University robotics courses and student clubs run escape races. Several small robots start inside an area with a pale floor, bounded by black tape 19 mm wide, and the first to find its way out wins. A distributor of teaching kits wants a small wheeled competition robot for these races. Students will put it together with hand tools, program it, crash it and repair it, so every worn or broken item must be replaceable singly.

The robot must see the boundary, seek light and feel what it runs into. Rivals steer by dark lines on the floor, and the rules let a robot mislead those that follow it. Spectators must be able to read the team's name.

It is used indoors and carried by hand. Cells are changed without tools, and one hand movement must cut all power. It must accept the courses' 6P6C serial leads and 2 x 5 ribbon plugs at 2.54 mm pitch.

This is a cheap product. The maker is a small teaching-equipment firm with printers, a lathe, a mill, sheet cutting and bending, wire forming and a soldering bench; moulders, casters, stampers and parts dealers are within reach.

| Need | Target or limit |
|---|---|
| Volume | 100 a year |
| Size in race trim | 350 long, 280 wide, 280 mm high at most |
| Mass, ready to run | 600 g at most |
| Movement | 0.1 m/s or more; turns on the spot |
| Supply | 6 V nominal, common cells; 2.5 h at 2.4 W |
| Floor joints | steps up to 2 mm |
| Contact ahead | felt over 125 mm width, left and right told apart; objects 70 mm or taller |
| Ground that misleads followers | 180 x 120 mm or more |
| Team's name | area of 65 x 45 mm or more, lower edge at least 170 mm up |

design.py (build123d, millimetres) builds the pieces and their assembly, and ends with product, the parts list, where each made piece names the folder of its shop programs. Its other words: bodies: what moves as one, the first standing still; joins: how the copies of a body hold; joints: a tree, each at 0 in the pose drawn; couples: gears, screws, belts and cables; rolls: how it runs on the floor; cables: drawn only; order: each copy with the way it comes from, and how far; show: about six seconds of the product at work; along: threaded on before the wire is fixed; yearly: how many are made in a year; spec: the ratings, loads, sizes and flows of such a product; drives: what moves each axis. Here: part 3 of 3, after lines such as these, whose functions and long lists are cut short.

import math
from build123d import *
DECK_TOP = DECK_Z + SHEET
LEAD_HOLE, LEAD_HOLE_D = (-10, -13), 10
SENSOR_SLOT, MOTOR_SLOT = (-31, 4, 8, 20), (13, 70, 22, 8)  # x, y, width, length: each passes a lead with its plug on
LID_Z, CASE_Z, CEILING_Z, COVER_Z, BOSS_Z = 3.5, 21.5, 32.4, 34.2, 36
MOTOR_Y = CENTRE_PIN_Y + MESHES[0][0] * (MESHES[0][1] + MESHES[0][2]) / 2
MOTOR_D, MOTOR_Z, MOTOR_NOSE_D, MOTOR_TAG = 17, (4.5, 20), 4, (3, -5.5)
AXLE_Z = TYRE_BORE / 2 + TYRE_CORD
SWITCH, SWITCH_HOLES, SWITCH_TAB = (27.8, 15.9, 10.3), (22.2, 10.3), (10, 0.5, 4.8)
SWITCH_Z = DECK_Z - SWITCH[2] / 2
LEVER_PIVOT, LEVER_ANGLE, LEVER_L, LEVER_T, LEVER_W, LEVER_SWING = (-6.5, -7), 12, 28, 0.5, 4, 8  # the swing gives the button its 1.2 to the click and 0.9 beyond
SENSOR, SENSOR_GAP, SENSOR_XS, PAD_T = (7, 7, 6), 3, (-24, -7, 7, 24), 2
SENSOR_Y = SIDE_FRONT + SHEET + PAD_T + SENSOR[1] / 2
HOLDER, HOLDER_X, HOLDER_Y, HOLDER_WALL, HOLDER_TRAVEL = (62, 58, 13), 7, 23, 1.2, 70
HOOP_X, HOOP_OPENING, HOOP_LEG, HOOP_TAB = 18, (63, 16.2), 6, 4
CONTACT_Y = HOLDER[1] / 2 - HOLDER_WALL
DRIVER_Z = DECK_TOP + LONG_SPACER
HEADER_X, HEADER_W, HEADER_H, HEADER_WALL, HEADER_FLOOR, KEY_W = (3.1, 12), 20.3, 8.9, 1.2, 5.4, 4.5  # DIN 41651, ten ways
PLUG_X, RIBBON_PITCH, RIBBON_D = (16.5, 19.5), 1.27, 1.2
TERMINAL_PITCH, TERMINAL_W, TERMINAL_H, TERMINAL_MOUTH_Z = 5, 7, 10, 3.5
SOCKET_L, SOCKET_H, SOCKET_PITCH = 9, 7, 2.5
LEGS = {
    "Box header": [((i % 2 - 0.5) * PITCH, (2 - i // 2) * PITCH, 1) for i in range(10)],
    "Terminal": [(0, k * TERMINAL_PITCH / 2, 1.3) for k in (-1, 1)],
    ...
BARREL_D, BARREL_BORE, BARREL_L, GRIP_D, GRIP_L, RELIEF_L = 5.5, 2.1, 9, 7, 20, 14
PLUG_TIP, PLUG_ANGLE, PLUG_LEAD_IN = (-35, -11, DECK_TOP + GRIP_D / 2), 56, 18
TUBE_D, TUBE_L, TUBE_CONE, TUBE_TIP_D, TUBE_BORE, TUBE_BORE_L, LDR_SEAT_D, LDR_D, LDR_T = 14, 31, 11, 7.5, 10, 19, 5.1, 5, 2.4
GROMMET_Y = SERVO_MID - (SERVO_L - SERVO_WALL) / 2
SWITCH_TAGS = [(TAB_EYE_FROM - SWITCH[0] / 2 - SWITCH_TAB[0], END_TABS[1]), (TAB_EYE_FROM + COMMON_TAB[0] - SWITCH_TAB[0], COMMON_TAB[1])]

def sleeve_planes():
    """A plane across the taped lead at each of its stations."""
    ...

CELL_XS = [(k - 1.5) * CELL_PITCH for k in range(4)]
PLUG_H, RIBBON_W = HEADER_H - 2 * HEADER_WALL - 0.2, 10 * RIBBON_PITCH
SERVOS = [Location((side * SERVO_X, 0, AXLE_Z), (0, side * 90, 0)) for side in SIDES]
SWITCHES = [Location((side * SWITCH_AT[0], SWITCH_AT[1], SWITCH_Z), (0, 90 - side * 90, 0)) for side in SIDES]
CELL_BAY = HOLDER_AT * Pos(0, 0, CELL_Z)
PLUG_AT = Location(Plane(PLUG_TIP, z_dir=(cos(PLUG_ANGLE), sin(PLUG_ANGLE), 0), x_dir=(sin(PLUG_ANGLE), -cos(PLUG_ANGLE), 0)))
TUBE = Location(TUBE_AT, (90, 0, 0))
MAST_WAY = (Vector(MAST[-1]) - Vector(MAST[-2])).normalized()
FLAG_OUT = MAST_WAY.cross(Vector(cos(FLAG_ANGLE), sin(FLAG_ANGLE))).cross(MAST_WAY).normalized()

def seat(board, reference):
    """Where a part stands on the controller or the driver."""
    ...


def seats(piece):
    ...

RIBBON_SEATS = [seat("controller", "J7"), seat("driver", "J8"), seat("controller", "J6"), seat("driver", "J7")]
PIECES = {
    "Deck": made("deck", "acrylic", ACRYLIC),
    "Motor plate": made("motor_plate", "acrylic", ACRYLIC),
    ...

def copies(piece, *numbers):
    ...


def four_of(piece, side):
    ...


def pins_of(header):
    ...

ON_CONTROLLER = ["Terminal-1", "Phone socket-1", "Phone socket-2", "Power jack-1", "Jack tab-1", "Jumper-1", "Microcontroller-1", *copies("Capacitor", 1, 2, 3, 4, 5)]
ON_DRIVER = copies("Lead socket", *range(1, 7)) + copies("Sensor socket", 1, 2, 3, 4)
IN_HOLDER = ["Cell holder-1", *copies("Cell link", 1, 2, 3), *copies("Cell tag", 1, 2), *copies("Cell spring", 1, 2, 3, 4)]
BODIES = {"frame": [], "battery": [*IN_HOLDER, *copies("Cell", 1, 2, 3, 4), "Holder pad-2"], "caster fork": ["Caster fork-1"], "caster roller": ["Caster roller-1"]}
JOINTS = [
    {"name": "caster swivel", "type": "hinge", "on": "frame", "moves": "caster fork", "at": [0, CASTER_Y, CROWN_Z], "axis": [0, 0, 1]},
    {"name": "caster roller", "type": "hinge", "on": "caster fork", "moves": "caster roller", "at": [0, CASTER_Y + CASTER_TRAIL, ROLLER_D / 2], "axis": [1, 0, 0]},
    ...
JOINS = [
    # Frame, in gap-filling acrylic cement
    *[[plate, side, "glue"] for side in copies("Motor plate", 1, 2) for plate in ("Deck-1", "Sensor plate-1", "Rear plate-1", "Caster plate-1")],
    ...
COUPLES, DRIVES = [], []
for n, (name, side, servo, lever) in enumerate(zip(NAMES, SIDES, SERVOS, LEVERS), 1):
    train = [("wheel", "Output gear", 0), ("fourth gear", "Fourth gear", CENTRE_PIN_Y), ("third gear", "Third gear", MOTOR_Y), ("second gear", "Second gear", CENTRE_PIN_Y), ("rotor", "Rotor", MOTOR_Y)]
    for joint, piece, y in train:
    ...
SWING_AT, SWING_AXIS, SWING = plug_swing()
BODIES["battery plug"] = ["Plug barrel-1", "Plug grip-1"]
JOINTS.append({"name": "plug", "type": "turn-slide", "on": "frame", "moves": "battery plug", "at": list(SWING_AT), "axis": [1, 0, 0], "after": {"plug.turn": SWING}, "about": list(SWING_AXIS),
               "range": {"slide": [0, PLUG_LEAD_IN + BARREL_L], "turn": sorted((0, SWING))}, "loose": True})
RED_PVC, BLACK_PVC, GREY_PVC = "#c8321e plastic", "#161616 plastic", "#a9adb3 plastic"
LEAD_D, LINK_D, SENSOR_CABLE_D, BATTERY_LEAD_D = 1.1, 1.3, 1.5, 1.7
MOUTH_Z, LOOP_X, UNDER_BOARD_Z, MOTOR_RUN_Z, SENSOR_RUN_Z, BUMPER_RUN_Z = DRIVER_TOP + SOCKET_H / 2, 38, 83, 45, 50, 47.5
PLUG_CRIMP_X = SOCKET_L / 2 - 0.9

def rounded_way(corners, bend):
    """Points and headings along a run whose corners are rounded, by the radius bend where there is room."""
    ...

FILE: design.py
def cable(d, finish, way):
    return {"d": d, "finish": finish, "through": [["frame", [round(v, 2) for v in spot], [round(v, 3) for v in heading]] for spot, heading in way]}


def lead(d, finish, *corners, bend=0):
    return cable(d, finish, rounded_way(corners, bend or 3.6 * d))


def spot_on(place, x=0, y=0, z=0):
    return (place * Pos(x, y, z)).position


def mouth(board, reference, way):
    """Where a lead ends: in a terminal of the controller, or in a plug on the driver."""
    if board == "controller":
        return spot_on(seat(board, reference), 0.1, LEGS["Terminal"][way][1], TERMINAL_MOUTH_Z)
    return spot_on(seat(board, reference), PLUG_CRIMP_X, LEGS["Lead socket"][way][1], SOCKET_H / 2)


def motor_leads():
    for servo, reference in zip(SERVOS, ("J2", "J3")):
        for way, (k, finish) in enumerate(((-1, RED_PVC), (1, BLACK_PVC))):
            out, end = spot_on(servo, 0.7 * k, GROMMET_Y, LID_Z), mouth("driver", reference, way)
            turn_y, run_z = GROMMET_Y - 6.5 + out.Z - AXLE_Z, MOTOR_RUN_Z + AXLE_Z - out.Z
            yield lead(LEAD_D, finish, spot_on(servo, k * MOTOR_TAG[0], MOTOR_Y + MOTOR_TAG[1] - 0.2, LID_Z - 0.6), spot_on(servo, 0.7 * k, -2, LID_Z), (out.X, turn_y, out.Z),
                       (out.X, turn_y, run_z), (end.X, MOTOR_SLOT[1], run_z), (end.X, MOTOR_SLOT[1], MOUTH_Z), end)


def bumper_leads():
    for n, (switch_at, reference) in enumerate(zip(SWITCHES, ("J4", "J5"))):
        for way, finish in enumerate((RED_PVC, BLACK_PVC)):
            tag, end = spot_on(switch_at, *SWITCH_TAGS[way]), mouth("driver", reference, way)
            x, y = LEAD_HOLE[0] + 3.2 * n - 1.6, LEAD_HOLE[1] + 2.4 * way - 1.6
            bow = (x - 6, y, 76) if n == 0 else (x + 8, y - 1, 74)
            yield lead(LEAD_D, finish, (tag.X, tag.Y, SWITCH_Z - SWITCH_TAB[2] / 2), (tag.X, tag.Y, BUMPER_RUN_Z), (x, y, BUMPER_RUN_Z), (x, y, DECK_TOP + 4), bow, (10 * n - 4, -9 + 2.4 * way, UNDER_BOARD_Z),
                       (HOOP_X - 4, end.Y, UNDER_BOARD_Z), (LOOP_X, end.Y, UNDER_BOARD_Z), (LOOP_X, end.Y, MOUTH_Z), end)


def sensor_cables():
    for n, x in enumerate(SENSOR_XS):
        plug, run_z = spot_on(seat("driver", f"J{10 + n}"), PLUG_CRIMP_X, 0, SOCKET_H / 2), SENSOR_RUN_Z + n
        slot_y = SENSOR_SLOT[1] + (-2, 2, -6, 6)[n]
        slack = [(-44, plug.Y, plug.Z), (-58, plug.Y - 1, 84), (-60, 4, 78), (-46, -4, 76), (SENSOR_SLOT[0], slot_y, 75)] if n == 2 else [
            (-LOOP_X - 1.5, plug.Y, plug.Z), (-LOOP_X - 1.5, plug.Y, 80), (SENSOR_SLOT[0], slot_y, 70)]
        yield lead(SENSOR_CABLE_D, BLACK_PVC, plug, *slack, (SENSOR_SLOT[0], slot_y, run_z), (x, SENSOR_Y, run_z - 2), (x, SENSOR_Y, SENSOR_GAP + SENSOR[2] + 4), bend=12 if n == 2 else 0)


def light_leads():
    planes = sleeve_planes()
    for way, (k, finish) in enumerate(((-1, RED_PVC), (1, BLACK_PVC))):
        wrapped = [(plane.origin + plane.x_dir * 0.8 * k, plane.z_dir) for plane in planes]
        last, end = wrapped[-1], mouth("driver", "J6", 1 - way)
        loop = rounded_way([last[0], last[0] + last[1] * 9, (-52 + 5 * way, 49 + 2 * way, 79), (-43 + 3 * way, end.Y, MOUTH_Z), end], 8)
        yield cable(LEAD_D, finish, [(spot_on(TUBE, 1.2 * k, 0, TUBE_L - LDR_T - 7.2), Vector(0, 1, 0))] + wrapped[:-1] + loop)


def power_link():
    for way, finish in enumerate((RED_PVC, BLACK_PVC)):
        a, b = mouth("controller", "J3", way), mouth("driver", "J1", way)
        yield lead(LINK_D, finish, a, (LOOP_X - 0.5, a.Y, a.Z), (LOOP_X - 0.5, b.Y, b.Z), b)


def battery_leads():
    """Each has a bight beside the holder, which gives the slack to reach the jack."""
    hanging = ([(41.5, 0.4, 71.4), (41, 22, 67), (41, 22, 79), (42, -4, 79), (40, -16, 80), (25, -24, 75), (6, -40, 71), (-13, -50, 68), (-32, -55, 67.5), (-52, -57, 67.5)],
               [(42, 45.6, 71.4), (42, 62, 77), (43, 62, 65.5), (44, 6, 65.5), (39, -19, 69), (27, -32, 68), (9, -43, 68.5), (-12, -53, 67), (-34, -57, 65.5), (-52, -59.5, 65.5)])
    tail = -BARREL_L - GRIP_L - RELIEF_L
    for k, x, finish, corners in zip((1, -1), (CELL_XS[0], CELL_XS[3]), (RED_PVC, BLACK_PVC), hanging):
        run = lead(BATTERY_LEAD_D, finish, spot_on(CELL_BAY, x, -CONTACT_Y), *corners, spot_on(PLUG_AT, 0, -0.9 * k, tail - 8), spot_on(PLUG_AT, 0, -0.9 * k, tail + 2.9), bend=40)
        for n, point in enumerate(run["through"][::-1]):
            point[0] = "battery plug" if n < 3 else "battery"
        yield run


def ribbons():
    for k in range(10):
        finish = GREY_PVC if k else "#b8606a plastic"
        a, b, c, d = [spot_on(at, PLUG_X[0] + RIBBON_D / 2, (4.5 - k) * RIBBON_PITCH, (HEADER_H - PLUG_H) / 2) for at in RIBBON_SEATS]
        out, low = 7.5, DRIVER_Z - 2.4
        yield lead(RIBBON_D, finish, a, a - (0, 0, 4), a + (out, -7, -9), (a.X + out, a.Y - 7, low - 1.4), (b.X, a.Y - 7, low - 1.4), (b.X, b.Y, low), b)
        yield lead(RIBBON_D, finish, c, c - (0, 0, 4), c + (0, 9, -9), (c.X, c.Y + 9, low), (d.X, d.Y, low), d)


CABLES = [*battery_leads(), *power_link(), *motor_leads(), *bumper_leads(), *sensor_cables(), *light_leads(), *ribbons()]

# ---------------------------------------------------------------- order of assembly
UP, DOWN, FRONT, REAR = (0, 0, 1), (0, 0, -1), (0, -1, 0), (0, 1, 0)


def put(names, way=None, travel=30):
    return {"put": [names] if isinstance(names, str) else names, **({"from": [round(v, 4) for v in way], "travel": travel} if way else {})}


def wound(*names):
    return {"put": list(names), "in_place": "wound"}


def servo_steps(n, side):
    """The bought servo is opened, and its motor, potentiometer, pins and lower gears stay in the middle case. Its board is unsoldered and two leads go on the motor;
    the output gear's stop tab is snipped off and filed flat, and its socket is drilled round. Then it is closed again, and goes into its window leads first."""
    top, bottom = (side, 0, 0), (-side, 0, 0)
    return [
        {"group": f"servo {n}", "steps": [
            put([f"{piece}-{n}" for piece in ("Servo case", "Motor", "Rotor", "Potentiometer", "Centre pin", "Outer pin", "Second gear", "Third gear")]),
            put(f"Output gear-{n}", top, 15), put(f"Fourth gear-{n}", top, 15), put([f"Servo cover-{n}", f"Output bush-{n}"], top, 25),
            put(f"Grommet-{n}", bottom, 10), put(f"Servo bottom-{n}", bottom, 10), put(four_of("Case screw", n), bottom, 30)]},
        put(f"@servo {n}", top, 45), put(copies("Nut plate", 2 * n - 1, 2 * n), bottom, 8),
        # The bolts take 0.15 N m, which puts about 7 MPa on the acrylic, and a thread locker that is safe on it
        put(four_of("Servo washer", n), top, 20), put(four_of("Servo bolt", n), top, 20)]


def wheel_steps(n, side):
    out = (side, 0, 0)
    return [
        {"group": f"wheel {n}", "steps": [
            put(f"Wheel-{n}"), put(f"Horn-{n}", (-side, 0, 0), 10), put(four_of("Wheel screw", n), out, 12), put(four_of("Wheel nut", n), (-side, 0, 0), 8),
            put(f"Tyre-{2 * n - 1}", (-side, 0, 0), 12), put(f"Tyre-{2 * n}", out, 12), put(f"Encoder disc-{n}", out, 10)]},
        put(f"@wheel {n}", out, 20), put(f"Horn screw-{n}", out, 20)]


def header_step(n):
    return put([f"Box header-{n}", *pins_of(n)], UP, 15)


def mouth_way(place):
    return spot_on(place, 1) - place.position


ORDER = [
    put("Motor plate-1"), put(["Rear plate-1", "Caster plate-1"], (1, 0, 0), 10), put("Motor plate-2", (1, 0, 0), 10), put("Sensor plate-1", FRONT, 10),
    *servo_steps(1, -1), *servo_steps(2, 1),
    put(["Caster base-1", "Caster fork-1", "Caster roller-1"], DOWN, 40), put(copies("Caster screw", 1, 2, 3, 4), DOWN, 40), put(copies("Nut", 1, 2, 3, 4), UP, 8),
    put("Sensor pad-1", DOWN, 15), {"put": copies("Floor sensor", 1, 2, 3, 4), "path": [[0, 3, 0], [0, 0, -20]]},
    {"group": "deck", "steps": [
        put("Deck-1"), put(["Holder stop-1", "Holder hoop-1"], UP, 10), put("Holder pad-1", (1, 0, 0), 10),
        put(copies("Long spacer", 1, 2, 3, 4), UP, 12), put(copies("Nut", 7, 8, 9, 10), DOWN, 10), put(copies("Dowel", 1, 2), DOWN, 10),
        *[put([f"Bumper switch-{n}", f"Switch lever-{n}", f"Switch button-{n}"], DOWN, 15) for n in (1, 2)],
        put(copies("Switch screw", 1, 2), UP, 20), put(copies("Nut", 5, 6), DOWN, 10),
        put(copies("Whisker tape", 1, 2), FRONT, 15), put(copies("Whisker", 1, 2), FRONT, 15), wound(*copies("Whisker band", 1, 2, 3))]},
    put("@deck", UP, 25), *wheel_steps(1, -1), *wheel_steps(2, 1),
    {"group": "driver", "steps": [put("Driver board-1"), *map(header_step, (5, 6, 7)), put(ON_DRIVER, UP, 15)]},
    put("@driver", UP, 15), put(copies("Short spacer", 1, 2, 3, 4), UP, 20),
    {"group": "controller", "steps": [
        put("Controller board-1"), *map(header_step, (1, 2, 3, 4)),
        put(ON_CONTROLLER + copies("Terminal screw", 1, 2) + copies("Phone contact", *range(1, 13)), UP, 20)]},
    put("@controller", UP, 15), put(copies("Board screw", 1, 2, 3, 4), UP, 20),
    *[put([f"Ribbon plug-{n}", f"Ribbon end-{n}"], mouth_way(at), 15) for n, at in enumerate(RIBBON_SEATS, 1)],
    {"group": "light", "steps": [put("Light tube-1"), put("Light sensor-1", REAR, 40), wound("Lead wrap-1")]},
    put("@light", UP, 60),
    put(copies("Sensor plug", 1, 2, 3, 4), (-1, 0, 0), 15), *[put(f"Lead plug-{n}", mouth_way(at), 15) for n, at in enumerate(seats("Lead socket"), 1)],
    put("Yard-1", UP, 70), put("Yard tape-1", UP, 20), wound(*copies("Streamer", 1, 2), *copies("Yard binding", 1, 2)),
    {"group": "lattice", "steps": [
        put("Cross strip-1"), put(copies("Outer strip", 1, 2) + copies("Inner strip", 1, 2), DOWN, 10), put(["Cross strip-2", "Middle strip-1", "Bridle-1"], UP, 10)]},
    put("@lattice", UP, 70),
    {"group": "flag", "steps": [put("Mast-1"), put("Flag tape-1", MAST_WAY, 60), put("Flag-1", FLAG_OUT, 20), wound("Mast binding-1")]},
    put("@flag", UP, 25), {"put": ["Mast bed-1"], "in_place": "poured"},
    {"group": "battery", "steps": [
        put(IN_HOLDER), put("Holder pad-2", (-1, 0, 0), 10), *[put(f"Cell-{n}", UP, 20) for n in range(1, 5)]]},
    put("@battery", (1, 0, 0), HOLDER_TRAVEL),
    put(["Plug barrel-1", "Plug grip-1"], UP, 10),
]

product = {
    "name": "Skybot escape-race robot",
    "yearly": 100,
    "pieces": PIECES,
    "bodies": BODIES,
    "joins": JOINS,
    "joints": JOINTS,
    "couples": COUPLES,
    "drives": DRIVES,
    "rolls": {"along": [0, -1, 0], "wheels": [["left wheel", "Tyre-1"], ["right wheel", "Tyre-3"], ["caster roller", "Caster roller-1"]]},
    "cables": CABLES,
    "order": ORDER,
    "show": [
        {"move": {"plug.turn": SWING}, "seconds": 0.8},
        {"move": {"plug.slide": PLUG_LEAD_IN + BARREL_L}, "seconds": 0.4},
        {"light": True, "seconds": 0.3},
        {"move": {"roll": 240}, "seconds": 2},
        {"move": {"left bumper": LEVER_SWING, "right bumper": LEVER_SWING}, "seconds": 0.4},
        {"move": {"caster swivel": 180, "left bumper": 0, "right bumper": 0}, "seconds": 0.8},
        {"move": {"roll": 60}, "seconds": 1.5},
    ],
    # At 0.4 A an LR6 cell gives about 1 Ah before the four fall to 4.5 V
    "spec": {"grams": 530, "volts": 6, "watts": 2.4, "run_hours": 2.5},
}
